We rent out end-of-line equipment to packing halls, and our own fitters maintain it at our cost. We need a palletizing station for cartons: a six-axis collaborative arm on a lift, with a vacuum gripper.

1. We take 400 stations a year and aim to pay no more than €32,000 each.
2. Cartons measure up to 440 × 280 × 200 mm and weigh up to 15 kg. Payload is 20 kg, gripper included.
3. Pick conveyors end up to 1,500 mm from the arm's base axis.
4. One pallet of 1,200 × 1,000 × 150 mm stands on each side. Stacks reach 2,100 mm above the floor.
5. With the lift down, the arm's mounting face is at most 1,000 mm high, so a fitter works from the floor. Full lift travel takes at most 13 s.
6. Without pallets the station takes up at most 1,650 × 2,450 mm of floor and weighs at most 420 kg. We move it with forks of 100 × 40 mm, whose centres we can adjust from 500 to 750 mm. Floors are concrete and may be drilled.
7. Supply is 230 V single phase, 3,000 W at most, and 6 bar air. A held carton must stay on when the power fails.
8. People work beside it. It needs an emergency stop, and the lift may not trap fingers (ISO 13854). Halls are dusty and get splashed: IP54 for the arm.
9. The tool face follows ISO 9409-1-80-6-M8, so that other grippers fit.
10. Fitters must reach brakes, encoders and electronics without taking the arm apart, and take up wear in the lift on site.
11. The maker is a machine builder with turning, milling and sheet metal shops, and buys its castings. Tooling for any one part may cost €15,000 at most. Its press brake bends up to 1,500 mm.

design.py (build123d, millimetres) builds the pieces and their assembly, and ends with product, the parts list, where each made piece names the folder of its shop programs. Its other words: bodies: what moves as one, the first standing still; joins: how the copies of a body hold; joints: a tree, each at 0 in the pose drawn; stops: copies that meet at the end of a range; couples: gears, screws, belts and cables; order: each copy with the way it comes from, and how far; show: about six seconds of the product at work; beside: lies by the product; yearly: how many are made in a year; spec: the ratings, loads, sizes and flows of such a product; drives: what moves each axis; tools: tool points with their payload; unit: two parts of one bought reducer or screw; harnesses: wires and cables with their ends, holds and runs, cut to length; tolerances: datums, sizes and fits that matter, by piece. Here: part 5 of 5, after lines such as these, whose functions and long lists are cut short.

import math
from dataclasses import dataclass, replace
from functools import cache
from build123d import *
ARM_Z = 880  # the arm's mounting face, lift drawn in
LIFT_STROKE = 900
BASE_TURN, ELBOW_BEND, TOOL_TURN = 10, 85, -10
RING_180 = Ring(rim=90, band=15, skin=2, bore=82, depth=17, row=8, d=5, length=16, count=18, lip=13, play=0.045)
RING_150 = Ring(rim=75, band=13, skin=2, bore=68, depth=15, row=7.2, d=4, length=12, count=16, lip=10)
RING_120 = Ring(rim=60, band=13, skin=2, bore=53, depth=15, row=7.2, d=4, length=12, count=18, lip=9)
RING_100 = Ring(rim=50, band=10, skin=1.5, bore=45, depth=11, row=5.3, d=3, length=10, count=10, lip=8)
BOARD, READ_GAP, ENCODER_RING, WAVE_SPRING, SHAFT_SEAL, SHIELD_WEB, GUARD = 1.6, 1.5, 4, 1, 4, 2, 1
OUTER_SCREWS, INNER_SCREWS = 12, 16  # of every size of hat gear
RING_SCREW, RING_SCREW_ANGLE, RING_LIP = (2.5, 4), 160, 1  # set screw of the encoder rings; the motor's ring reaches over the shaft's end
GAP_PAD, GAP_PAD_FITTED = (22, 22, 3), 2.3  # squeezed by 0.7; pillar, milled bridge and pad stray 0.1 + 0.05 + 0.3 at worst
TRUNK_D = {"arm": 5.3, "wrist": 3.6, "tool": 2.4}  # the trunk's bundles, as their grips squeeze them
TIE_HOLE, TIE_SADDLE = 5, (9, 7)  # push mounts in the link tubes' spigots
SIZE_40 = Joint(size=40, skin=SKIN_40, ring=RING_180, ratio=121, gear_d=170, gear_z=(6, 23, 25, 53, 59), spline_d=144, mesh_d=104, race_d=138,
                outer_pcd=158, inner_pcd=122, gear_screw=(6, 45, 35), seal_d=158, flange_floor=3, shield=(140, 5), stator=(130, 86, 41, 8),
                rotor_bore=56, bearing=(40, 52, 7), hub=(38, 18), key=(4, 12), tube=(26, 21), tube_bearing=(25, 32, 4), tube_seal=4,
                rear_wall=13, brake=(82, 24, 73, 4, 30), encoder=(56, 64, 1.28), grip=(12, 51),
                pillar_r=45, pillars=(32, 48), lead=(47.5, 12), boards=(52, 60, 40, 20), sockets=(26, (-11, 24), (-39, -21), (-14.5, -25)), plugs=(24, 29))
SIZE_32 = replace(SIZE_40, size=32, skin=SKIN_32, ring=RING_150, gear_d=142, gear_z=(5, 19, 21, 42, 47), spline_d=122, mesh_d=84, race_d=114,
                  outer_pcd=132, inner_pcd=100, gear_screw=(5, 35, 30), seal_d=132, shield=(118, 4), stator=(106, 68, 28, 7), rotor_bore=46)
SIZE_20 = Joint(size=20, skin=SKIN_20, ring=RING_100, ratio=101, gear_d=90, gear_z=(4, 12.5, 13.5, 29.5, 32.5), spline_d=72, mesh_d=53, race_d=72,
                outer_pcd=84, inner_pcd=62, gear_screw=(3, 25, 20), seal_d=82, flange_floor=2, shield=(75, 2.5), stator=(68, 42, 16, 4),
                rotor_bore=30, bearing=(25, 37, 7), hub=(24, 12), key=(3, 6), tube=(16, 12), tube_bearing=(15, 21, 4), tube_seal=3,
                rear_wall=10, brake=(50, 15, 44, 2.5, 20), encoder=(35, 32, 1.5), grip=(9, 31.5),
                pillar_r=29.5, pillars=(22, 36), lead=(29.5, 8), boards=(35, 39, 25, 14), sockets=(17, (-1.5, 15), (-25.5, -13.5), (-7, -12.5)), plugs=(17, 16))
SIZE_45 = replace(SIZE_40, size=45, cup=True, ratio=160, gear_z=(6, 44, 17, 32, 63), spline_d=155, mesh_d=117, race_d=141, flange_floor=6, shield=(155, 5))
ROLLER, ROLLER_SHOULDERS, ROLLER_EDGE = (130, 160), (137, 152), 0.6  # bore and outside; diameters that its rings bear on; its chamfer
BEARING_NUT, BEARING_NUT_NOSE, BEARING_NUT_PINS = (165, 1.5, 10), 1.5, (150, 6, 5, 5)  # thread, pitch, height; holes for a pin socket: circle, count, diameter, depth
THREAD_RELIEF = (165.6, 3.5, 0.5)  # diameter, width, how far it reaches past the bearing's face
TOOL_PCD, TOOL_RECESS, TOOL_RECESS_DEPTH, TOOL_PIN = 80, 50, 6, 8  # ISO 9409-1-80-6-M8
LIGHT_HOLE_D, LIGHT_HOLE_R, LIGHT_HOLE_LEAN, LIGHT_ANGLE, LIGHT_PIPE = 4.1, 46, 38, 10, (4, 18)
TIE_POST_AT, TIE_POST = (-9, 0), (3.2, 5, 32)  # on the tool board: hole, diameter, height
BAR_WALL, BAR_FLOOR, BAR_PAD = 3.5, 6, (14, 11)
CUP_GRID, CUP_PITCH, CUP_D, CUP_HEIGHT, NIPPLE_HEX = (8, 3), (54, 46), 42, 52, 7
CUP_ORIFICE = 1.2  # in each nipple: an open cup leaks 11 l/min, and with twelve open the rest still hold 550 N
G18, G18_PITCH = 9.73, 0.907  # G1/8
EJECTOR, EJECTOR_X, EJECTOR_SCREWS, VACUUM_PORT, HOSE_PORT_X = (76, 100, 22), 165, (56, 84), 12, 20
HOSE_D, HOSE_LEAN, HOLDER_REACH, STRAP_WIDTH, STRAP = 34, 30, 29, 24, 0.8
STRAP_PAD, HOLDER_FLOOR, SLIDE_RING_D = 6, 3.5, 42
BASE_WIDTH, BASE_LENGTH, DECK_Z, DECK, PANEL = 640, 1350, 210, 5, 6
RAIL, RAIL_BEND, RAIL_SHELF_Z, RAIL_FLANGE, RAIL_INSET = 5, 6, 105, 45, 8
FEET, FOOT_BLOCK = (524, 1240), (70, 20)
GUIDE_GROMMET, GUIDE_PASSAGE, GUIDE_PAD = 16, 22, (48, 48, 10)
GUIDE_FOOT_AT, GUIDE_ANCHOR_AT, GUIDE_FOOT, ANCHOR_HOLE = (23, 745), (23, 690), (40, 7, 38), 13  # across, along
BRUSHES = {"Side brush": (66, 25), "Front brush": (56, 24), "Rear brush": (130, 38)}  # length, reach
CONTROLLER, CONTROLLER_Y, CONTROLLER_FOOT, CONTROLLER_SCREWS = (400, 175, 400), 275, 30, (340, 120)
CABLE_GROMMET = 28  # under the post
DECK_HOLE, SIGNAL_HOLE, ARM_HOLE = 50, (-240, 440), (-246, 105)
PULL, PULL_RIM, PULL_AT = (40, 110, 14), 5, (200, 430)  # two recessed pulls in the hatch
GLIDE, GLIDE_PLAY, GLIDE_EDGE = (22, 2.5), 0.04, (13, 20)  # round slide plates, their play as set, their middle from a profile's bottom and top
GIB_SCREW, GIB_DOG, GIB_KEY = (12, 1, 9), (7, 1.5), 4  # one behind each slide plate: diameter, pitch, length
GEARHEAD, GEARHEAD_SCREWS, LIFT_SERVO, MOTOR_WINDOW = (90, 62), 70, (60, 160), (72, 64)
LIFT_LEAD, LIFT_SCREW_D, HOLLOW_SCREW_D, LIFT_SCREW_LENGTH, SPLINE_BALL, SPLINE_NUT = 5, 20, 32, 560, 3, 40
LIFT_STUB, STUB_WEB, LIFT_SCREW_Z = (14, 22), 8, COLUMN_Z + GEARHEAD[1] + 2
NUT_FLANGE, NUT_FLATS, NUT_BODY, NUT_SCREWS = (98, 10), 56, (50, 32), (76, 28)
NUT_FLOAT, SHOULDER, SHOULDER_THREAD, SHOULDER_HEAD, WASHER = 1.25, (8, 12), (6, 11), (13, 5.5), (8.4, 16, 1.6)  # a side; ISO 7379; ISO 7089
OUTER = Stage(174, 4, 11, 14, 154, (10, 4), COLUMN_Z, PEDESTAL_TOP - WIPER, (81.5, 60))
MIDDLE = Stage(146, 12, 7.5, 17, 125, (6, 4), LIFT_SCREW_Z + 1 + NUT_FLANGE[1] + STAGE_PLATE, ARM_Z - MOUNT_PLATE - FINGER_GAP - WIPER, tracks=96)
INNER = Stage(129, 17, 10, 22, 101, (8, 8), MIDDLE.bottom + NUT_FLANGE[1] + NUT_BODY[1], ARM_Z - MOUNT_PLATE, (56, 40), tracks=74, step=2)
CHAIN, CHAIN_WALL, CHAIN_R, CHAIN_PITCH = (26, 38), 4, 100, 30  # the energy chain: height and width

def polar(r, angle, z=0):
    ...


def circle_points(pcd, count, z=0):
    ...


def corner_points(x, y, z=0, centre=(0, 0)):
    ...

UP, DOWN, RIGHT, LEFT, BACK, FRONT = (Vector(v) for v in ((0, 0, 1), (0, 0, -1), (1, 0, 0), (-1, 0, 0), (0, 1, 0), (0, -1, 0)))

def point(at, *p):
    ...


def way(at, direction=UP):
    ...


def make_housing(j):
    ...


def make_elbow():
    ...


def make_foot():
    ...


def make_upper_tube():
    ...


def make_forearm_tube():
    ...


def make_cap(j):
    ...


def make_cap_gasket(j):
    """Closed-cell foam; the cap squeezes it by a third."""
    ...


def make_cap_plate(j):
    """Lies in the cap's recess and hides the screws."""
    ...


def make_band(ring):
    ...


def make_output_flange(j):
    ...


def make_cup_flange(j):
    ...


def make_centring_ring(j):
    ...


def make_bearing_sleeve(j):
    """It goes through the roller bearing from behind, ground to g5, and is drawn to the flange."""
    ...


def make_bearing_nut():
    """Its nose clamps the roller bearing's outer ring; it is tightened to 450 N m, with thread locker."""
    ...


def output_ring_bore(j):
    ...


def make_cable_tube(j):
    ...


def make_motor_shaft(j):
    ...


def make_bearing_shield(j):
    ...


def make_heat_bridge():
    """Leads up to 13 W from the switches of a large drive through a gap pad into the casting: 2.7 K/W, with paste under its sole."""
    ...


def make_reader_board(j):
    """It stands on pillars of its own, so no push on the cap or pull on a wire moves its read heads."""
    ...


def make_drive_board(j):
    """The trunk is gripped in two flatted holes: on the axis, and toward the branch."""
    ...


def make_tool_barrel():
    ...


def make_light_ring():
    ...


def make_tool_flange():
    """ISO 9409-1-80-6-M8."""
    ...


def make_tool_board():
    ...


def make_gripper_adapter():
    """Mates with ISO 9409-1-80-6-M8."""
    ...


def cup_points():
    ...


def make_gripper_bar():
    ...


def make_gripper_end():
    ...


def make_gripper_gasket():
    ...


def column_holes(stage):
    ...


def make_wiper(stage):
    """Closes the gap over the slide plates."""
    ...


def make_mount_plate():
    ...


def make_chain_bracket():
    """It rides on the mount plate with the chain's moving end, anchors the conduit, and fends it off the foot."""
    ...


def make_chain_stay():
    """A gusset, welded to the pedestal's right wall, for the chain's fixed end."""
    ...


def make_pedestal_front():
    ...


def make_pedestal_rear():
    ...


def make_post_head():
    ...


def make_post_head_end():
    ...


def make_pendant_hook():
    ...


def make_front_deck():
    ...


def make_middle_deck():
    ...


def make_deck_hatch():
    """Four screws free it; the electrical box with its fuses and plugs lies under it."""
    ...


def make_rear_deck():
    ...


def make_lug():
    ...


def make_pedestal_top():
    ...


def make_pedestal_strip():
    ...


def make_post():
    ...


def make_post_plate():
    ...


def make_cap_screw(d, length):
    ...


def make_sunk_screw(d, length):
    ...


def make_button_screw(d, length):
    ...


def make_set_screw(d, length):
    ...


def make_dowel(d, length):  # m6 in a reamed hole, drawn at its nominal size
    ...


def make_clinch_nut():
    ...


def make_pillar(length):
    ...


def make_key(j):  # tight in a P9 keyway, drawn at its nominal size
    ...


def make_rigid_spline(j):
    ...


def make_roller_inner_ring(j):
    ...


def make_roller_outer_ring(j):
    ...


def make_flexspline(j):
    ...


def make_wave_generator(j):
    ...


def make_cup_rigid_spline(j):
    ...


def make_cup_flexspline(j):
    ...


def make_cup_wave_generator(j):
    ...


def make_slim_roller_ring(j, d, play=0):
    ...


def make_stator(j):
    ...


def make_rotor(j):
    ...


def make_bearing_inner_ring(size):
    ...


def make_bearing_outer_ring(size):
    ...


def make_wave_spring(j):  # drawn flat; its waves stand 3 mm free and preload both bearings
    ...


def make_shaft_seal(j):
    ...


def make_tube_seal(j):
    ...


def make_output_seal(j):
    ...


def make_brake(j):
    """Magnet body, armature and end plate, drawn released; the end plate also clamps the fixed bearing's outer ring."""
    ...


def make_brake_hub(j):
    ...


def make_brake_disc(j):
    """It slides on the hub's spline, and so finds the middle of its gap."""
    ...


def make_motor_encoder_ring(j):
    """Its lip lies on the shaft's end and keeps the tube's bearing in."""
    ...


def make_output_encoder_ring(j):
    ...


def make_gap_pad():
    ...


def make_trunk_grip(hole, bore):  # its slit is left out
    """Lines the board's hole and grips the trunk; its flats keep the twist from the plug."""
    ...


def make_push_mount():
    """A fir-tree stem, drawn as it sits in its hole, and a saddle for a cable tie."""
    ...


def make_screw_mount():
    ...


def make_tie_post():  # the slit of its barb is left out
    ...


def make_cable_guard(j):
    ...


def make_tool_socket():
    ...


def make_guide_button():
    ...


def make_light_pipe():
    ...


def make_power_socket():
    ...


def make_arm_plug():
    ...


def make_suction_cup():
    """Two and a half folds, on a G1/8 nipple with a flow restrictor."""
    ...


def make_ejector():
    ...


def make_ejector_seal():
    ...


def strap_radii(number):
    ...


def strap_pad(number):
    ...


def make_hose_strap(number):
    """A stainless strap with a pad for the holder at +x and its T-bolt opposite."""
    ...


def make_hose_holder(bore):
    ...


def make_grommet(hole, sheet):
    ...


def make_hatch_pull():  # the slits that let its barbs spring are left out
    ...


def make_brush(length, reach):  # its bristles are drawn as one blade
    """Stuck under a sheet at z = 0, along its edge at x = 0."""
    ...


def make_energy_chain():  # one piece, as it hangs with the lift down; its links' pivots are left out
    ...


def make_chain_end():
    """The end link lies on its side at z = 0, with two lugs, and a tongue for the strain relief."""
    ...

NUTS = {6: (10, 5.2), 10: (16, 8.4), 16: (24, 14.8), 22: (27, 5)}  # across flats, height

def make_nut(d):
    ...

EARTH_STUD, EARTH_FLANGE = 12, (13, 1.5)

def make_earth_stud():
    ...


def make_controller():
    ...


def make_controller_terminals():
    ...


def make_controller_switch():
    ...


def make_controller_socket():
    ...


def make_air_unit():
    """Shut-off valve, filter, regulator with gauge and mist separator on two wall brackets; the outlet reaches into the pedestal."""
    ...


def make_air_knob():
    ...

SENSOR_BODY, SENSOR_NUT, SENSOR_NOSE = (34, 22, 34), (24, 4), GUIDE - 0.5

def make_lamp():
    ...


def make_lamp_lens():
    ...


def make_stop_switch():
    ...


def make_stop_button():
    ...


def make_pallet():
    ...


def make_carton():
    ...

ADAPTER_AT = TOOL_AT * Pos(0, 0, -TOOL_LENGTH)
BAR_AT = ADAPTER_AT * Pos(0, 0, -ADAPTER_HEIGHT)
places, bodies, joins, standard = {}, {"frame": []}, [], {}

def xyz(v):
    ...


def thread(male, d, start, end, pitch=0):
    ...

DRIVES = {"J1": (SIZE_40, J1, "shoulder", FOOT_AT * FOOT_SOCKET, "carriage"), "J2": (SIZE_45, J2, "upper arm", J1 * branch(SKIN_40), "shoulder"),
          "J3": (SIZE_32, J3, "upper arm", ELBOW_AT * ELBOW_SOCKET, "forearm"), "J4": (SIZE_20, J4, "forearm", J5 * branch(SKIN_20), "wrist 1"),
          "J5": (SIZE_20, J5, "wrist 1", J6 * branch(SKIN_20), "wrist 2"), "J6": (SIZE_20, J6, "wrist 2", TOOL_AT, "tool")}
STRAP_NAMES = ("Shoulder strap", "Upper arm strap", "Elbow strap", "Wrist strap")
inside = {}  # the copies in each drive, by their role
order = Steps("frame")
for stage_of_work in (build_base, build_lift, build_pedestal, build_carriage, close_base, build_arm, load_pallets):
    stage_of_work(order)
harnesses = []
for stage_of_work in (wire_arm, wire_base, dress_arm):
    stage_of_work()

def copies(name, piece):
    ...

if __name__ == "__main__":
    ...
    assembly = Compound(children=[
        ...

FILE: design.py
        *copies("Sunk screw M10x40", make_sunk_screw(10, 40)),  # Sunk screw M10x40
        *copies("Sunk screw M6x25", make_sunk_screw(6, 25)),  # Sunk screw M6x25
        *copies("Outer wiper", make_wiper(OUTER)),  # Outer wiper
        *copies("Cap screw M10x35", make_cap_screw(10, 35)),  # Cap screw M10x35
        *copies("Middle deck", make_middle_deck()),  # Middle deck
        *copies("Deck grommet", make_grommet(DECK_HOLE, DECK)),  # Deck grommet
        *copies("Front deck", make_front_deck()),  # Front deck
        *copies("Rear deck", make_rear_deck()),  # Rear deck
        *copies("Deck hatch", make_deck_hatch()),  # Deck hatch
        *copies("Hatch pull", make_hatch_pull()),  # Hatch pull
        *copies("Earth stud", make_earth_stud()),  # Earth stud
        *copies("Earth nut", make_nut(6)),  # Earth nut
        *copies("Controller", make_controller()),  # Controller
        *copies("Controller terminals", make_controller_terminals()),  # Controller terminals
        *copies("Controller switch", make_controller_switch()),  # Controller switch
        *copies("Controller socket", make_controller_socket()),  # Controller socket
        *copies("Cap screw M6x16", make_cap_screw(6, 16)),  # Cap screw M6x16
        *copies("Lamp", make_lamp()),  # Lamp
        *copies("Lamp lens", make_lamp_lens()),  # Lamp lens
        *copies("Post plate", make_post_plate()),  # Post plate
        *copies("Post", make_post()),  # Post
        *copies("Post lug", make_lug()),  # Post lug
        *copies("Pendant hook", make_pendant_hook()),  # Pendant hook
        *copies("Cap screw M5x16", make_cap_screw(5, 16)),  # Cap screw M5x16
        *copies("Post head", make_post_head()),  # Post head
        *copies("Post head end", make_post_head_end()),  # Post head end
        *copies("Stop switch", make_stop_switch()),  # Stop switch
        *copies("Stop button", make_stop_button()),  # Stop button
        *copies("Stop nut", make_nut(22)),  # Stop nut
        *copies("Button screw M5x8", make_button_screw(5, 8)),  # Button screw M5x8
        *copies("Pedestal front", make_pedestal_front()),  # Pedestal front
        *copies("Clinch nut", make_clinch_nut()),  # Clinch nut
        *copies("Chain stay", make_chain_stay()),  # Chain stay
        *copies("Chain bracket", make_chain_bracket()),  # Chain bracket
        *copies("Chain end", make_chain_end()),  # Chain end
        *copies("Energy chain", make_energy_chain()),  # Energy chain
        *copies("Pedestal rear", make_pedestal_rear()),  # Pedestal rear
        *copies("Pedestal lug", make_lug()),  # Pedestal lug
        *copies("Pedestal strip", make_pedestal_strip()),  # Pedestal strip
        *copies("Pedestal top", make_pedestal_top()),  # Pedestal top
        *copies("Side brush", make_brush(*BRUSHES["Side brush"])),  # Side brush
        *copies("Front brush", make_brush(*BRUSHES["Front brush"])),  # Front brush
        *copies("Rear brush", make_brush(*BRUSHES["Rear brush"])),  # Rear brush
        *copies("Air unit", make_air_unit()),  # Air unit
        *copies("Air valve knob", make_air_knob()),  # Air valve knob
        *copies("Air regulator knob", make_air_knob()),  # Air regulator knob
        *copies("Mount plate", make_mount_plate()),  # Mount plate
        *copies("Cap screw M8x35", make_cap_screw(8, 35)),  # Cap screw M8x35
        *copies("Dowel 8x20", make_dowel(8, 20)),  # Dowel 8x20
        *copies("Screw mount", make_screw_mount()),  # Screw mount
        *copies("Button screw M4x10", make_button_screw(4, 10)),  # Button screw M4x10
        *copies("Foot", make_foot()),  # Foot
        *copies("Arm socket", make_power_socket()),  # Arm socket
        *copies("Arm plug", make_arm_plug()),  # Arm plug
        *copies("Housing 40", make_housing(SIZE_40)),  # Housing 40
        *copies("Stator 40", make_stator(SIZE_40)),  # Stator 40
        *copies("Wave spring large", make_wave_spring(SIZE_40)),  # Wave spring large
        *copies("Motor shaft 40", make_motor_shaft(SIZE_40)),  # Motor shaft 40
        *copies("Rotor 40", make_rotor(SIZE_40)),  # Rotor 40
        *copies("Bearing inner ring large", make_bearing_inner_ring(SIZE_40.bearing)),  # Bearing inner ring large
        *copies("Bearing outer ring large", make_bearing_outer_ring(SIZE_40.bearing)),  # Bearing outer ring large
        *copies("Bearing shield 40", make_bearing_shield(SIZE_40)),  # Bearing shield 40
        *copies("Shaft seal large", make_shaft_seal(SIZE_40)),  # Shaft seal large
        *copies("Tube seal large", make_tube_seal(SIZE_40)),  # Tube seal large
        *copies("Tube bearing inner ring large", make_bearing_inner_ring(SIZE_40.tube_bearing)),  # Tube bearing inner ring large
        *copies("Tube bearing outer ring large", make_bearing_outer_ring(SIZE_40.tube_bearing)),  # Tube bearing outer ring large
        *copies("Key large", make_key(SIZE_40)),  # Key large
        *copies("Wave generator 40", make_wave_generator(SIZE_40)),  # Wave generator 40
        *copies("Flexspline 40", make_flexspline(SIZE_40)),  # Flexspline 40
        *copies("Rigid spline 40", make_rigid_spline(SIZE_40)),  # Rigid spline 40
        *copies("Roller outer ring 40", make_roller_outer_ring(SIZE_40)),  # Roller outer ring 40
        *copies("Roller inner ring 40", make_roller_inner_ring(SIZE_40)),  # Roller inner ring 40
        *copies("Output seal 40", make_output_seal(SIZE_40)),  # Output seal 40
        *copies("Output flange 40", make_output_flange(SIZE_40)),  # Output flange 40
        *copies("Cable tube 40", make_cable_tube(SIZE_40)),  # Cable tube 40
        *copies("Cable guard large", make_cable_guard(SIZE_40)),  # Cable guard large
        *copies("Cap screw M6x35", make_cap_screw(6, 35)),  # Cap screw M6x35
        *copies("Brake 40", make_brake(SIZE_40)),  # Brake 40
        *copies("Brake disc 40", make_brake_disc(SIZE_40)),  # Brake disc 40
        *copies("Brake hub 40", make_brake_hub(SIZE_40)),  # Brake hub 40
        *copies("Cap screw M4x30", make_cap_screw(4, 30)),  # Cap screw M4x30
        *copies("Motor encoder ring large", make_motor_encoder_ring(SIZE_40)),  # Motor encoder ring large
        *copies("Set screw M2.5x4", make_set_screw(2.5, 4)),  # Set screw M2.5x4
        *copies("Pillar 32", make_pillar(32)),  # Pillar 32
        *copies("Reader board large", make_reader_board(SIZE_40)),  # Reader board large
        *copies("Output encoder ring large", make_output_encoder_ring(SIZE_40)),  # Output encoder ring large
        *copies("Drive board large", make_drive_board(SIZE_40)),  # Drive board large
        *copies("Heat bridge", make_heat_bridge()),  # Heat bridge
        *copies("Cap screw M4x45", make_cap_screw(4, 45)),  # Cap screw M4x45
        *copies("Gap pad", make_gap_pad()),  # Gap pad
        *copies("Trunk grip arm", make_trunk_grip(SIZE_40.grip[0], TRUNK_D["arm"])),  # Trunk grip arm
        *copies("Pillar 52", make_pillar(52)),  # Pillar 52
        *copies("Sunk screw M5x16", make_sunk_screw(5, 16)),  # Sunk screw M5x16
        *copies("Band 180", make_band(RING_180)),  # Band 180
        *copies("Housing 45", make_housing(SIZE_45)),  # Housing 45
        *copies("Motor shaft 45", make_motor_shaft(SIZE_45)),  # Motor shaft 45
        *copies("Bearing shield 45", make_bearing_shield(SIZE_45)),  # Bearing shield 45
        *copies("Rigid spline 45", make_cup_rigid_spline(SIZE_45)),  # Rigid spline 45
        *copies("Bearing sleeve", make_bearing_sleeve(SIZE_45)),  # Bearing sleeve
        *copies("Roller outer ring 45", make_slim_roller_ring(SIZE_45, ROLLER[1], 0.04)),  # Roller outer ring 45
        *copies("Roller inner ring 45", make_slim_roller_ring(SIZE_45, ROLLER[0])),  # Roller inner ring 45
        *copies("Bearing nut", make_bearing_nut()),  # Bearing nut
        *copies("Output flange 45", make_cup_flange(SIZE_45)),  # Output flange 45
        *copies("Cable tube 45", make_cable_tube(SIZE_45)),  # Cable tube 45
        *copies("Centring ring", make_centring_ring(SIZE_45)),  # Centring ring
        *copies("Flexspline 45", make_cup_flexspline(SIZE_45)),  # Flexspline 45
        *copies("Cap screw M12x16 with thread lock", make_cap_screw(12, 16)),  # Cap screw M12x16 with thread lock
        *copies("Wave generator 45", make_cup_wave_generator(SIZE_45)),  # Wave generator 45
        *copies("Upper tube", make_upper_tube()),  # Upper tube
        *copies("Push mount", make_push_mount()),  # Push mount
        *copies("Housing 32", make_housing(SIZE_32)),  # Housing 32
        *copies("Stator 32", make_stator(SIZE_32)),  # Stator 32
        *copies("Motor shaft 32", make_motor_shaft(SIZE_32)),  # Motor shaft 32
        *copies("Rotor 32", make_rotor(SIZE_32)),  # Rotor 32
        *copies("Bearing shield 32", make_bearing_shield(SIZE_32)),  # Bearing shield 32
        *copies("Wave generator 32", make_wave_generator(SIZE_32)),  # Wave generator 32
        *copies("Flexspline 32", make_flexspline(SIZE_32)),  # Flexspline 32
        *copies("Rigid spline 32", make_rigid_spline(SIZE_32)),  # Rigid spline 32
        *copies("Roller outer ring 32", make_roller_outer_ring(SIZE_32)),  # Roller outer ring 32
        *copies("Roller inner ring 32", make_roller_inner_ring(SIZE_32)),  # Roller inner ring 32
        *copies("Cap screw M5x35", make_cap_screw(5, 35)),  # Cap screw M5x35
        *copies("Output seal 32", make_output_seal(SIZE_32)),  # Output seal 32
        *copies("Output flange 32", make_output_flange(SIZE_32)),  # Output flange 32
        *copies("Cable tube 32", make_cable_tube(SIZE_32)),  # Cable tube 32
        *copies("Cap screw M5x30", make_cap_screw(5, 30)),  # Cap screw M5x30
        *copies("Brake 32", make_brake(SIZE_32)),  # Brake 32
        *copies("Brake disc 32", make_brake_disc(SIZE_32)),  # Brake disc 32
        *copies("Brake hub 32", make_brake_hub(SIZE_32)),  # Brake hub 32
        *copies("Drive board elbow", make_drive_board(SIZE_32)),  # Drive board elbow
        *copies("Trunk grip wrist", make_trunk_grip(SIZE_20.grip[0], TRUNK_D["wrist"])),  # Trunk grip wrist
        *copies("Pillar 48", make_pillar(48)),  # Pillar 48
        *copies("Sunk screw M4x12", make_sunk_screw(4, 12)),  # Sunk screw M4x12
        *copies("Band 150", make_band(RING_150)),  # Band 150
        *copies("Elbow", make_elbow()),  # Elbow
        *copies("Pillar 80", make_pillar(80)),  # Pillar 80
        *copies("Forearm tube", make_forearm_tube()),  # Forearm tube
        *copies("Band 120", make_band(RING_120)),  # Band 120
        *copies("Housing 20", make_housing(SIZE_20)),  # Housing 20
        *copies("Stator 20", make_stator(SIZE_20)),  # Stator 20
        *copies("Wave spring small", make_wave_spring(SIZE_20)),  # Wave spring small
        *copies("Motor shaft 20", make_motor_shaft(SIZE_20)),  # Motor shaft 20
        *copies("Rotor 20", make_rotor(SIZE_20)),  # Rotor 20
        *copies("Bearing inner ring small", make_bearing_inner_ring(SIZE_20.bearing)),  # Bearing inner ring small
        *copies("Bearing outer ring small", make_bearing_outer_ring(SIZE_20.bearing)),  # Bearing outer ring small
        *copies("Bearing shield 20", make_bearing_shield(SIZE_20)),  # Bearing shield 20
        *copies("Shaft seal small", make_shaft_seal(SIZE_20)),  # Shaft seal small
        *copies("Tube seal small", make_tube_seal(SIZE_20)),  # Tube seal small
        *copies("Tube bearing inner ring small", make_bearing_inner_ring(SIZE_20.tube_bearing)),  # Tube bearing inner ring small
        *copies("Tube bearing outer ring small", make_bearing_outer_ring(SIZE_20.tube_bearing)),  # Tube bearing outer ring small
        *copies("Key small", make_key(SIZE_20)),  # Key small
        *copies("Wave generator 20", make_wave_generator(SIZE_20)),  # Wave generator 20
        *copies("Flexspline 20", make_flexspline(SIZE_20)),  # Flexspline 20
        *copies("Rigid spline 20", make_rigid_spline(SIZE_20)),  # Rigid spline 20
        *copies("Roller outer ring 20", make_roller_outer_ring(SIZE_20)),  # Roller outer ring 20
        *copies("Roller inner ring 20", make_roller_inner_ring(SIZE_20)),  # Roller inner ring 20
        *copies("Cap screw M3x25", make_cap_screw(3, 25)),  # Cap screw M3x25
        *copies("Output seal 20", make_output_seal(SIZE_20)),  # Output seal 20
        *copies("Output flange 20", make_output_flange(SIZE_20)),  # Output flange 20
        *copies("Cable tube 20", make_cable_tube(SIZE_20)),  # Cable tube 20
        *copies("Cable guard small", make_cable_guard(SIZE_20)),  # Cable guard small
        *copies("Cap screw M3x20", make_cap_screw(3, 20)),  # Cap screw M3x20
        *copies("Brake 20", make_brake(SIZE_20)),  # Brake 20
        *copies("Brake disc 20", make_brake_disc(SIZE_20)),  # Brake disc 20
        *copies("Brake hub 20", make_brake_hub(SIZE_20)),  # Brake hub 20
        *copies("Cap screw M2.5x20", make_cap_screw(2.5, 20)),  # Cap screw M2.5x20
        *copies("Motor encoder ring small", make_motor_encoder_ring(SIZE_20)),  # Motor encoder ring small
        *copies("Pillar 22", make_pillar(22)),  # Pillar 22
        *copies("Reader board small", make_reader_board(SIZE_20)),  # Reader board small
        *copies("Pillar 36", make_pillar(36)),  # Pillar 36
        *copies("Output encoder ring small", make_output_encoder_ring(SIZE_20)),  # Output encoder ring small
        *copies("Drive board small", make_drive_board(SIZE_20)),  # Drive board small
        *copies("Drive board last", make_drive_board(SIZE_20)),  # Drive board last
        *copies("Trunk grip tool", make_trunk_grip(SIZE_20.grip[0], TRUNK_D["tool"])),  # Trunk grip tool
        *copies("Sunk screw M3x10", make_sunk_screw(3, 10)),  # Sunk screw M3x10
        *copies("Band 100", make_band(RING_100)),  # Band 100
        *copies("Tool barrel", make_tool_barrel()),  # Tool barrel
        *copies("Light pipe", make_light_pipe()),  # Light pipe
        *copies("Tool flange", make_tool_flange()),  # Tool flange
        *copies("Light ring", make_light_ring()),  # Light ring
        *copies("Pillar 7", make_pillar(7)),  # Pillar 7
        *copies("Tool board", make_tool_board()),  # Tool board
        *copies("Tie post", make_tie_post()),  # Tie post
        *copies("Button screw M3x6", make_button_screw(3, 6)),  # Button screw M3x6
        *copies("Tool socket", make_tool_socket()),  # Tool socket
        *copies("Guide button", make_guide_button()),  # Guide button
        *copies("Cap gasket 40", make_cap_gasket(SIZE_40)),  # Cap gasket 40
        *copies("Cap 40", make_cap(SIZE_40)),  # Cap 40
        *copies("Button screw M3x8", make_button_screw(3, 8)),  # Button screw M3x8
        *copies("Cap plate 40", make_cap_plate(SIZE_40)),  # Cap plate 40
        *copies("Cap gasket 32", make_cap_gasket(SIZE_32)),  # Cap gasket 32
        *copies("Cap 32", make_cap(SIZE_32)),  # Cap 32
        *copies("Cap plate 32", make_cap_plate(SIZE_32)),  # Cap plate 32
        *copies("Cap gasket 20", make_cap_gasket(SIZE_20)),  # Cap gasket 20
        *copies("Cap 20", make_cap(SIZE_20)),  # Cap 20
        *copies("Cap plate 20", make_cap_plate(SIZE_20)),  # Cap plate 20
        *copies("Gripper adapter", make_gripper_adapter()),  # Gripper adapter
        *copies("Dowel 8x16", make_dowel(8, 16)),  # Dowel 8x16
        *copies("Gripper bar", make_gripper_bar()),  # Gripper bar
        *copies("Gripper gasket", make_gripper_gasket()),  # Gripper gasket
        *copies("Gripper end", make_gripper_end()),  # Gripper end
        *copies("Cap screw M5x20", make_cap_screw(5, 20)),  # Cap screw M5x20
        *copies("Suction cup", make_suction_cup()),  # Suction cup
        *copies("Ejector seal", make_ejector_seal()),  # Ejector seal
        *copies("Ejector", make_ejector()),  # Ejector
        *copies("Cap screw M6x30", make_cap_screw(6, 30)),  # Cap screw M6x30
        *copies("Shoulder strap", make_hose_strap(0)),  # Shoulder strap
        *copies("Hose holder", make_hose_holder(HOSE_D)),  # Hose holder
        *copies("Cap screw M4x8", make_cap_screw(4, 8)),  # Cap screw M4x8
        *copies("Upper arm strap", make_hose_strap(1)),  # Upper arm strap
        *copies("Slide ring", make_hose_holder(SLIDE_RING_D)),  # Slide ring
        *copies("Elbow strap", make_hose_strap(2)),  # Elbow strap
        *copies("Wrist strap", make_hose_strap(3)),  # Wrist strap
        *copies("Pallet", make_pallet()),  # Pallet
        *copies("Carton", make_carton()),  # Carton
    ])


def made(folder, material, finish, **more):
    return {"folder": folder, "material": material, "finish": finish, **more}


def bought(name, material, finish, grams=0, **more):
    return {"bought": name, "material": material, "finish": finish, **({"grams": grams} if grams else {}), **more}


WHITE, CAP_WHITE, BLUE, BLACK, GREY, BRIGHT = "#e4e6ea paint", "#f4f5f5 plastic", "#2b3fae plastic", "#1d1f22 paint", "#d3d6dc paint", "aluminium"
CASTING, ALUMINIUM, PROFILE, STEEL, ALLOY = "aluminium A356", "aluminium 6061-T6", "aluminium 6063-T6", "mild steel S235", "alloy steel 42CrMo4"
# By gear size: motor watts, continuous and peak motor torque, brake torque, and grams of stator, rotor and brake.
MOTORS = {40: (1800, 7.1, 14, 10, (2550, 910, 680)), 32: (1100, 3.5, 7.5, 5, (1290, 385, 640)), 20: (270, 0.85, 2, 1, (290, 80, 140))}
# At the joint, N m: the lower of the gear's limit for average torque and what the motor gives without end; the gear's limit for repeated peak torque.
TORQUES = {45: (795, 1147), 40: (586, 802), 32: (281, 459), 20: (64, 107)}
AXES = {"J1": (360, 120), "J2": (360, 120), "J3": (165, 150), "J4": (360, 180), "J5": (360, 180), "J6": (360, 180)}  # degrees each way, degrees a second
# With the outside hose on, the safety controller keeps the axes within these angles from the pose as drawn. They take in the pick place
# and every place on both pallets up to 2100 mm; the inner row asks most, J3 60 and J4 121.
HOSE_LIMITS = {"J1": (-150, 105), "J2": (-20, 90), "J3": (-55, 65), "J4": (-55, 125), "J5": (-20, 20), "J6": (-105, 105)}
LINKS = ("carriage", "shoulder", "upper arm", "forearm", "wrist 1", "wrist 2", "tool")


def joint_pieces(j):
    n, shared, d = j.size, "small" if j is SIZE_20 else "large", j.gear_screw[0]
    watts, torque, peak, hold, grams = MOTORS[n]
    gear, motor = f"strain wave reducer SHG-{n}-{j.ratio - 1}-2SO, with crossed roller bearing", f"frameless servo motor {j.stator[0]} mm, 48 V {watts} W, {torque} N m, peak {peak} N m"
    brake, bearing = f"spring-applied brake 24 V, {hold} N m, pulled in at 48 V and held at 12 V", "ball bearing 68{:02}-2RS, {} x {} x {}".format(j.bearing[0] // 5, *j.bearing)
    tube_bearing = "ball bearing 67{:02}-2RS, {} x {} x {}".format({15: 2, 25: 5}[j.tube_bearing[0]], *j.tube_bearing)
    return {f"Housing {n}": made(f"housing_{n}", CASTING, WHITE), f"Cap {n}": made(f"cap_{n}", "ABS", CAP_WHITE),
            f"Cap gasket {n}": made(f"cap_gasket_{n}", "foam", "#b4b8bd plastic"), f"Cap plate {n}": made(f"cap_plate_{n}", "PC", "#dfe1e4 plastic"),
            f"Output flange {n}": made(f"output_flange_{n}", "steel C45", "blackened steel"), f"Cable tube {n}": made(f"cable_tube_{n}", "steel C45", "blackened steel"),
            f"Motor shaft {n}": made(f"motor_shaft_{n}", ALLOY, "steel"), f"Bearing shield {n}": made(f"bearing_shield_{n}", ALUMINIUM, BRIGHT),
            f"Reader board {shared}": made(f"reader_board_{shared}", "FR4", "green"), f"Drive board {shared}": made(f"drive_board_{shared}", "FR4", "green"),
            **{f"{part} {n}": bought(gear, ALLOY, "steel") for part in ("Wave generator", "Flexspline", "Roller outer ring", "Rigid spline")},
            f"Roller inner ring {n}": bought(gear, ALLOY, "steel", threads=[thread(False, d, p, p + UP * 2.5 * d) for p in circle_points(j.inner_pcd, INNER_SCREWS, j.gear_z[1])]),
            f"Stator {n}": bought(motor, "electrical steel M270-35A", "copper", grams[0]), f"Rotor {n}": bought(motor, STEEL, "blackened steel", grams[1]),
            f"Brake {n}": bought(brake, STEEL, "zinc steel", grams[2]), **{f"Brake {part} {n}": bought(brake, STEEL, "blackened steel") for part in ("disc", "hub")},
            **{f"Tube bearing {ring} ring {shared}": bought(tube_bearing, "bearing steel 100Cr6", "steel") for ring in ("inner", "outer")},
            f"Tube seal {shared}": bought(f"rotary shaft seal {j.tube_bearing[0]} x {j.tube_bearing[1]} x {j.tube_seal}", "rubber NBR", "black rubber"),
            **{f"Bearing {ring} ring {shared}": bought(bearing, "bearing steel 100Cr6", "steel") for ring in ("inner", "outer")},
            f"Wave spring {shared}": bought(f"wave spring washer for a {j.bearing[1]} mm bearing, free height 3 mm", "spring steel", "blackened steel"),
            f"Shaft seal {shared}": bought(f"rotary shaft seal {j.bearing[0]} x {j.bearing[1]} x {SHAFT_SEAL}", "rubber NBR", "black rubber"),
            f"Output seal {n}": bought(f"rotary lip seal {j.seal_d} x {j.gear_d} x {j.gear_z[0] - 1}", "rubber NBR", "black rubber"),
            f"Key {shared}": bought(f"parallel key DIN 6885 A {j.key[0]} x {j.key[0]} x {j.key[1]}", "steel C45", "steel"),
            **{f"{piece} encoder ring {shared}": bought(f"absolute magnetic encoder ring {j.encoder[0]} mm, {j.encoder[1]} pole pairs of {j.encoder[2]} mm poles, on a set screw hub, bore {bore}", "stainless steel 430", "blackened steel",
                                                       threads=[thread(False, RING_SCREW[0], *(polar(across / 2, RING_SCREW_ANGLE, ENCODER_RING / 2) for across in (j.encoder[0], bore)))])
               for piece, bore in (("Motor", j.hub[0]), ("Output", output_ring_bore(j)))},
            f"Cable guard {shared}": bought(f"rubber cable bush for a {j.tube[1]} mm bore", "rubber NBR", "black rubber")}


def cup_joint_pieces(j):
    """What the shoulder doesn't share with its kin."""
    n, (d, pitch, height), (_, relief, past) = j.size, BEARING_NUT, THREAD_RELIEF
    gear = f"strain wave reducer CSG-{n}-{j.ratio}-2A, component set, with a one-piece wave generator of {j.hub[0]} mm bore"
    rollers = "crossed roller bearing RE 13015, {} x {} x {}".format(*ROLLER, j.gear_z[3] - j.gear_z[2])
    return {f"Housing {n}": made(f"housing_{n}", CASTING, WHITE, threads=[thread(False, d, UP * (j.gear_z[0] - 1), UP * (j.gear_z[2] + past - relief), pitch)]),
            **{p: made(folder(p), "steel C45", "blackened steel") for p in (f"Output flange {n}", f"Cable tube {n}", f"Bearing shield {n}", "Bearing sleeve", "Centring ring")},
            "Bearing nut": made("bearing_nut", "steel C45", "blackened steel", threads=[thread(True, d, UP * 0, UP * (height - BEARING_NUT_NOSE), pitch)]),
            f"Motor shaft {n}": made(f"motor_shaft_{n}", ALLOY, "steel"),
            **{f"{part} {n}": bought(gear, ALLOY, "steel") for part in ("Wave generator", "Flexspline", "Rigid spline")},
            **{f"Roller {ring} ring {n}": bought(rollers, "bearing steel 100Cr6", "steel") for ring in ("inner", "outer")}}


def hinge(name, on, moves, at, **more):
    return {"name": name, "type": "hinge", "on": on, "moves": moves, "at": xyz(at.position), "axis": [round(c, 7) for c in way(at)], **more}


def slide(name, on, moves, stroke):
    return {"name": name, "type": "slide", "on": on, "moves": moves, "at": [0, 0, ARM_Z], "axis": [0, 0, 1], "range": [0, stroke]}


def travel(name):
    """A joint's range, from the pose as drawn; the elbow's lies evenly about the straight arm."""
    middle = -ELBOW_BEND if name == "J3" else 0
    return [middle - AXES[name][0], middle + AXES[name][0]]


def pose(lift, base, shoulder, elbow, tilt=0):
    """The wrist keeps the gripper square to the pallets, and level but for a tilt of J5."""
    angles = {"J1": base, "J2": shoulder, "J3": elbow, "J4": shoulder + elbow, "J5": tilt, "J6": -base}
    assert all(low <= angles[name] <= high for name, (low, high) in HOSE_LIMITS.items())
    return {"lift": lift, **angles}


def reduction(name):
    """J1 turns its own housing with the flexspline, J2 its own with the rigid spline; the others turn the rigid spline and the flange."""
    sign, moved = (-1, "flexspline") if name == "J1" else (1, "rigid spline")
    return {"follows": f"{name} rotor", "drive": name, "ratio": sign * DRIVES[name][0].ratio, "between": [inside[name]["cam"], inside[name][moved]], "unit": True}


# Fully out, the rows of slide plates lie 164 and 178 mm apart: the level arm's 640 N m presses a pair with 3900 and 3600 N. That is 6.4 MPa on the PTFE,
# 40 on a gib screw's shoulder, and in the thinnest wall, the middle profile's, 60 MPa, 85 at the screw's hole, and 0.13 mm of give; two thirds of that at a pallet.
# At a friction of 0.15 they ask 1120 N of the lift, and the weight 1120 N: 2240 N. The gear motor's 5.7 N m gives 3000 N, at 10 mm a turn and 85%; its drive allows twice that at peak.
LIFT_UNIT = f"two-stage telescopic ball screw {LIFT_SCREW_D} and {HOLLOW_SCREW_D}, lead {LIFT_LEAD}, with ball spline, wipers and long-term lubrication"
LIFT_DRIVE = "servo motor 48 V 400 W, 1.27 N m, with 1.3 N m brake and absolute encoder, on a 5:1 hollow-shaft bevel gearhead: 5.7 N m at 480 rpm"
CHAIN_UNIT = f"energy chain {CHAIN[0]} x {CHAIN[1]}, radius {CHAIN_R}, with opening crossbars and side-mounted end links"
CONTROLLER_UNIT = "robot controller 230 V 2000 W with fuses, safety relays, 48 V supply of 20 A and 60 A at peak, and a brake chopper with its resistor"
AIR_UNIT = "air service unit G1/4: shut-off valve, filter, regulator, mist separator"
LAMP_UNIT, STOP_UNIT = "LED signal lamp 24 V 2 W", "emergency stop switch 22 mm, two break contacts"
WELDED = ("Floor plate", "Side rail", "Cross member", "Fork tunnel", "Front panel", "Rear panel", "Pallet guide", "Guide root", "Guide end", "Guide rib", "Guide pad", "Post", "Post plate", "Pendant hook")


def folder(piece):
    return piece.lower().replace(" ", "_")


def stud(d, length, pitch):
    return [thread(True, d, UP * 0, DOWN * length, pitch)]


product = {
    "name": "Palletizing station with a 20 kg collaborative arm",
    "yearly": 400,
    "pieces": {
        **joint_pieces(SIZE_40), **cup_joint_pieces(SIZE_45), **joint_pieces(SIZE_32), **joint_pieces(SIZE_20), **standard,
        **{p: made(folder(p), CASTING, WHITE) for p in ("Foot", "Elbow", "Upper tube", "Forearm tube")},
        **{f"Band {d}": made(f"band_{d}", "silicone", BLUE) for d in (180, 150, 120, 100)},
        **{p: made(folder(p), ALUMINIUM, BRIGHT) for p in ("Tool barrel", "Tool flange", "Gripper adapter", "Mount plate")},
        "Gripper bar": made("gripper_bar", PROFILE, BRIGHT),
        **{p: made(folder(p), PROFILE, BRIGHT, threads=[thread(False, h.d, h.at, h.at + h.way * (stage.wall - stage.step), h.pitch) for h in column_holes(stage) if h.pitch])
           for p, stage in (("Outer column", OUTER), ("Middle column", MIDDLE), ("Inner column", INNER))},
        **{p: made(folder(p), "acetal (POM)", "#c9ccd1 plastic") for p in ("Outer wiper", "Middle wiper")},
        **{p: made(folder(p), STEEL, "zinc steel") for p in ("Column plate", "Middle stage plate", "Inner stage plate")},
        **{p: made(folder(p), STEEL, BLACK) for p in (*WELDED, "Post head", "Post head end", "Deck hatch", "Front deck", "Middle deck", "Rear deck")},
        "Foot block": made("foot_block", STEEL, BLACK, threads=[thread(False, 16, UP * 0, UP * FOOT_BLOCK[1])]),
        **{p: made(folder(p), STEEL, GREY) for p in ("Pedestal front", "Pedestal rear", "Pedestal top", "Pedestal strip", "Chain stay")},
        "Chain bracket": made("chain_bracket", STEEL, WHITE),
        "Post lug": made("lug", STEEL, BLACK), "Pedestal lug": made("lug", STEEL, GREY),
        **{p: made(folder(p), "FR4", "green") for p in ("Tool board", "Drive board elbow", "Drive board last")},
        "Heat bridge": made("heat_bridge", PROFILE, BRIGHT),
        "Gap pad": bought("self-adhesive, putty-soft thermal gap pad {} x {} x {}, 6 W/mK".format(*GAP_PAD), "silicone", "grey rubber"),
        **{f"Trunk grip {bundle}": bought(f"slit strain relief grommet, bore {d} mm", "rubber NBR", "black rubber") for bundle, d in TRUNK_D.items()},
        "Push mount": bought(f"fir-tree cable tie mount for a {TIE_HOLE} mm hole", "PA6", "black plastic"),
        "Screw mount": bought("cable tie saddle for an M4 screw", "PA6", "black plastic"),
        "Tie post": bought(f"snap-in cable tie stand-off, {TIE_POST[2]} mm", "PA6", "white plastic"),
        "Light ring": made("light_ring", "acrylic", "#d5eef7 plastic"),
        "Gripper end": made("gripper_end", ALUMINIUM, "#4146b4 anodised aluminium"),
        "Gripper gasket": made("gripper_gasket", "rubber NBR", "black rubber"),
        **{f"Dowel {size}": {"bought": f"ISO2338 {size}"} for size in ("6x20", "8x16", "8x20")}, "Lock nut": {"bought": "ISO4032 M16"}, "Clinch nut": {"bought": "CLINCH M6"},
        "Guide foot nut": {"bought": "ISO4032 M10"}, "Earth nut": {"bought": "ISO4032 M6"},
        "Earth stud": bought(f"flanged earthing weld stud M6 x {EARTH_STUD}", STEEL, "copper", threads=[thread(True, 6, UP * EARTH_FLANGE[1], UP * EARTH_STUD)]),
        "Guide foot": bought(f"levelling foot M10, {GUIDE_FOOT[0]} mm", STEEL, "zinc steel", threads=[thread(True, 10, UP * GUIDE_FOOT[1], UP * GUIDE_FOOT[2])]),
        "Stop nut": bought("fixing nut M22 x 1 of the stop switch", "PA6", "black plastic", threads=[thread(False, 22, UP * 0, UP * NUTS[22][1], 1)]),
        "Light pipe": bought("light pipe {} x {}".format(*LIGHT_PIPE), "acrylic", "clear"),

        "Earth lock washer": bought("serrated lock washer DIN 6798 A 6.4", "spring steel", "zinc steel"),
        "Slide plate": bought("PTFE-lined steel thrust disc {} x {}, with a hole".format(*GLIDE), STEEL, "zinc steel"),
        "Gib screw": made("gib_screw", "free-cutting steel 11SMnPb30", "zinc steel", threads=stud(GIB_SCREW[0], GIB_SCREW[2] - GIB_DOG[1], GIB_SCREW[1])),
        "Shoulder screw": bought("shoulder screw ISO 7379, {} x {}, M{}".format(*SHOULDER, SHOULDER_THREAD[0]), ALLOY, "blackened steel",
                                 threads=[thread(True, SHOULDER_THREAD[0], DOWN * SHOULDER[1], DOWN * (SHOULDER[1] + SHOULDER_THREAD[1]))]),
        "Washer M8": {"bought": "ISO7089 M8"},
        **{p: bought(CHAIN_UNIT, "PA6-GF30", "black plastic") for p in ("Energy chain", "Chain end")},
        "Levelling foot": bought("levelling foot M16 with anchor lug", STEEL, "zinc steel", threads=[thread(True, 16, UP * 26, UP * (RAIL_SHELF_Z + 20))]),
        "Lift motor": bought(LIFT_DRIVE, STEEL, "black paint", 3900, threads=[thread(False, 6, p, p + UP * 14) for p in corner_points(GEARHEAD_SCREWS, GEARHEAD_SCREWS)]),
        "Lift motor shaft": bought(LIFT_DRIVE, "steel C45", "steel"),
        "Lift screw": bought(LIFT_UNIT, "bearing steel 100Cr6", "steel", threads=[thread(False, 6, DOWN * LIFT_STUB[1], DOWN * (LIFT_STUB[1] - 16))]),
        "Hollow screw": bought(LIFT_UNIT, "bearing steel 100Cr6", "steel"),
        **{p: bought(LIFT_UNIT, "bearing steel 100Cr6", "steel", threads=[thread(False, SHOULDER_THREAD[0], at, at + DOWN * NUT_FLANGE[1]) for at in corner_points(*NUT_SCREWS)]) for p in ("Lower nut", "Upper nut")},
        "Electrical box": bought("lift drive and distribution box 230 V 3000 W with a 16 A main fuse and a 10 A fuse for the controller", STEEL, "zinc steel", 6000),
        "Quick panel": bought("M12 distribution box, 6 ports", "PA6-GF30", "dark grey plastic", 300),
        "Mains socket": bought("M23 mains socket 230 V 16 A, with leads", "zinc", "nickel", 70, threads=stud(20, 14, 1.5)),
        "Arm socket": bought("M23 socket 48 V, 12 contacts of 8 A, with leads", "zinc", "nickel", 70, threads=[*stud(20, 14, 1.5), thread(True, 23, UP * 3, UP * 14, 1)]),
        "Arm plug": bought("M23 plug, 12 contacts, angled", "zinc", "black plastic", 140, threads=[thread(False, 23, UP * 3, UP * 14, 1)]),
        "Controller": bought(CONTROLLER_UNIT, STEEL, "#eceef0 paint", 14700, threads=[thread(False, 6, p, p + UP * 14) for p in corner_points(*CONTROLLER_SCREWS)]),
        "Controller terminals": bought(CONTROLLER_UNIT, "PA6 V0", "black plastic", 260), "Controller switch": bought(CONTROLLER_UNIT, "PA6 V0", "black plastic", 40),
        "Controller socket": bought(CONTROLLER_UNIT, "PA6 V0", "black plastic"),
        "Air unit": bought(AIR_UNIT, "aluminium A380", "#dcdcd8 paint", 1300), "Air valve knob": bought(AIR_UNIT, "PA6", "#d8334a plastic", 30), "Air regulator knob": bought(AIR_UNIT, "PA6", "black plastic", 30),
        "Lamp": bought(LAMP_UNIT, "PC", "black plastic", 130, threads=stud(20, 14, 1.5)), "Lamp lens": bought(LAMP_UNIT, "PC", "white plastic", 40),
        "Stop switch": bought(STOP_UNIT, "PA6", "#e3c520 plastic", 45, threads=stud(22, 10, 1)), "Stop button": bought(STOP_UNIT, "PA6", "#c0281e plastic", 15),
        "Pallet sensor": bought("photoelectric sensor 24 V, M18 nose with jam nut", "ABS", "#b9a45a plastic", 40, threads=stud(18, SENSOR_NOSE, 1)),
        **{p: bought(f"rubber grommet for a {d} mm hole", "rubber EPDM", "black rubber") for p, d in (("Deck grommet", DECK_HOLE), ("Guide grommet", GUIDE_GROMMET), ("Cable grommet", CABLE_GROMMET))},
        **{p: bought("self-adhesive strip brush, {} mm long, with {} mm bristles".format(*size), "PA6", "black plastic") for p, size in BRUSHES.items()},
        "Hatch pull": bought("snap-in recessed pull for a {} x {} mm hole".format(*PULL), "ABS", "black plastic"),
        "Tie mount": bought("self-adhesive cable tie mount 28 mm", "PA6", "white plastic"),
        "Tool socket": bought("M8 panel socket, 8 pins, with leads", "brass C360", "nickel", 12, threads=stud(12, 10, 1)),
        "Guide button": bought("push button 12 mm, 24 V, with leads", "stainless steel 303", "steel", 10, threads=stud(12, 10, 1)),
        "Suction cup": bought(f"bellows suction cup {CUP_D} mm on a G1/8 nipple with {CUP_ORIFICE} mm flow restrictor and sealant-coated thread", "TPU", "#2fbf7a plastic", 24, threads=[thread(True, G18, UP * 0, UP * BAR_FLOOR, G18_PITCH)]),
        "Ejector": bought("vacuum ejector 280 l/min with two 24 V valves (suction normally open, blow-off normally closed), non-return valve, vacuum switch and silencer", ALUMINIUM, "#b3b0d8 paint", 420),
        "Ejector seal": {"bought": "ORING 16x2"},
        **{p: bought(f"T-bolt band clamp {2 * max(strap_radii(k)):.0f} mm with an M4 boss", "stainless steel 304", "steel", flexible=True,
                     threads=[thread(False, 4, RIGHT * strap_pad(k), RIGHT * (strap_pad(k) - STRAP_PAD))]) for k, p in enumerate(STRAP_NAMES)},
        "Hose holder": bought(f"conduit clip with a snap lid, for {HOSE_D} mm", "PA6", "black plastic"),
        "Slide ring": bought(f"slide ring with a snap lid, bore {SLIDE_RING_D} mm", "PA6", "black plastic"),
        "Pallet": bought("plastic pallet 1200 x 1000", "HDPE", "#6f8fe6 plastic", 9000, prop=True),
        "Carton": bought("carton 440 x 280 x 200", "card", "#cdb9a6 paint", 500, prop=True),  # empty; full ones weigh up to 15 kg
    },
    "bodies": bodies,
    "joins": joins,
    "tolerances": {"together": [["Column plate", "Outer column"], ["Mount plate", "Inner column"]]},
    # The ranges are those of the bare arm's axes; the hose follows all of HOSE_LIMITS at any height of the lift.
    "joints": [slide("lift", "frame", "carriage", LIFT_STROKE), slide("middle stage", "frame", "middle stage", LIFT_STROKE / 2),
               hinge("lift screw", "frame", "lift screw", Pos(0, 0, LIFT_SCREW_Z)), hinge("hollow screw", "middle stage", "hollow screw", places["Hollow screw"][0]),
               *(hinge(name, on, moves, DRIVES[name][1], range=travel(name)) for name, on, moves in zip(DRIVES, LINKS, LINKS[1:])),
               *(hinge(f"{name} rotor", body, f"{name} rotor", at) for name, (_, at, body, *_) in DRIVES.items())],
    "stops": [{"joint": "lift", "at": 0, "between": ["Upper nut-1", "Lower nut-1"]},
              {"joint": "lift", "at": LIFT_STROKE, "between": ["Upper nut-1", "Hollow screw-1"]}],
    "couples": [{"follows": "hollow screw", "drive": "lift", "ratio": -180 / LIFT_LEAD, "between": ["Hollow screw-1", "Upper nut-1"], "unit": True},
                {"follows": "lift screw", "drive": "hollow screw", "ratio": 1, "between": ["Lift screw-1", "Hollow screw-1"], "unit": True},
                {"follows": "middle stage", "drive": "lift screw", "ratio": -LIFT_LEAD / 360, "between": ["Lower nut-1", "Lift screw-1"], "unit": True},
                *map(reduction, DRIVES)],
    "drives": [{"joint": "lift", "by": ["Lift motor-1", "Lift motor shaft-1"], "rated": 3000, "peak": 6000, "speed": 80, "brake": True},
               *({"joint": name, "by": [inside[name]["stator"], inside[name]["rotor"]], "rated": TORQUES[j.size][0], "peak": TORQUES[j.size][1], "speed": AXES[name][1], "brake": True}
                 for name, (j, *_) in DRIVES.items())],
    "tools": [{"on": "Tool flange-1", "at": xyz(ADAPTER_AT.position), "payload_kg": 20}],
    "beside": ["Pallet-2"],
    "harnesses": harnesses,
    "order": order,
    "show": [{"move": pose(0, -9, 33, 17), "seconds": 1}, {"move": pose(460, 40, 25, 20, 15), "seconds": 1.2}, {"move": pose(205, 78, 44, 23), "seconds": 1},
             {"move": pose(400, -10, 20, 15), "seconds": 1.2}, {"move": pose(0, -103, 51, 56), "seconds": 1.2}, {"move": pose(0, -103, 76, 44.5), "seconds": 0.6},
             {"move": pose(0, -103, 40, 40), "seconds": 0.6}, {"move": pose(0, 0, 0, 0), "seconds": 1}],
    "spec": {"grams": 378000, "volts": 230, "watts": 3000, "mates": [["Tool flange-1", f"PCD {TOOL_PCD}"]],
             "flows": [{"of": "air", "bar": 0.8, "in": xyz(point(BAR_AT, cup_points()[0] + DOWN * (CUP_HEIGHT - 2))), "out": xyz(point(BAR_AT, EJECTOR_X - EJECTOR[0] / 2 + 2, 0, EJECTOR[2] / 2)), "bore": 1}]},
}
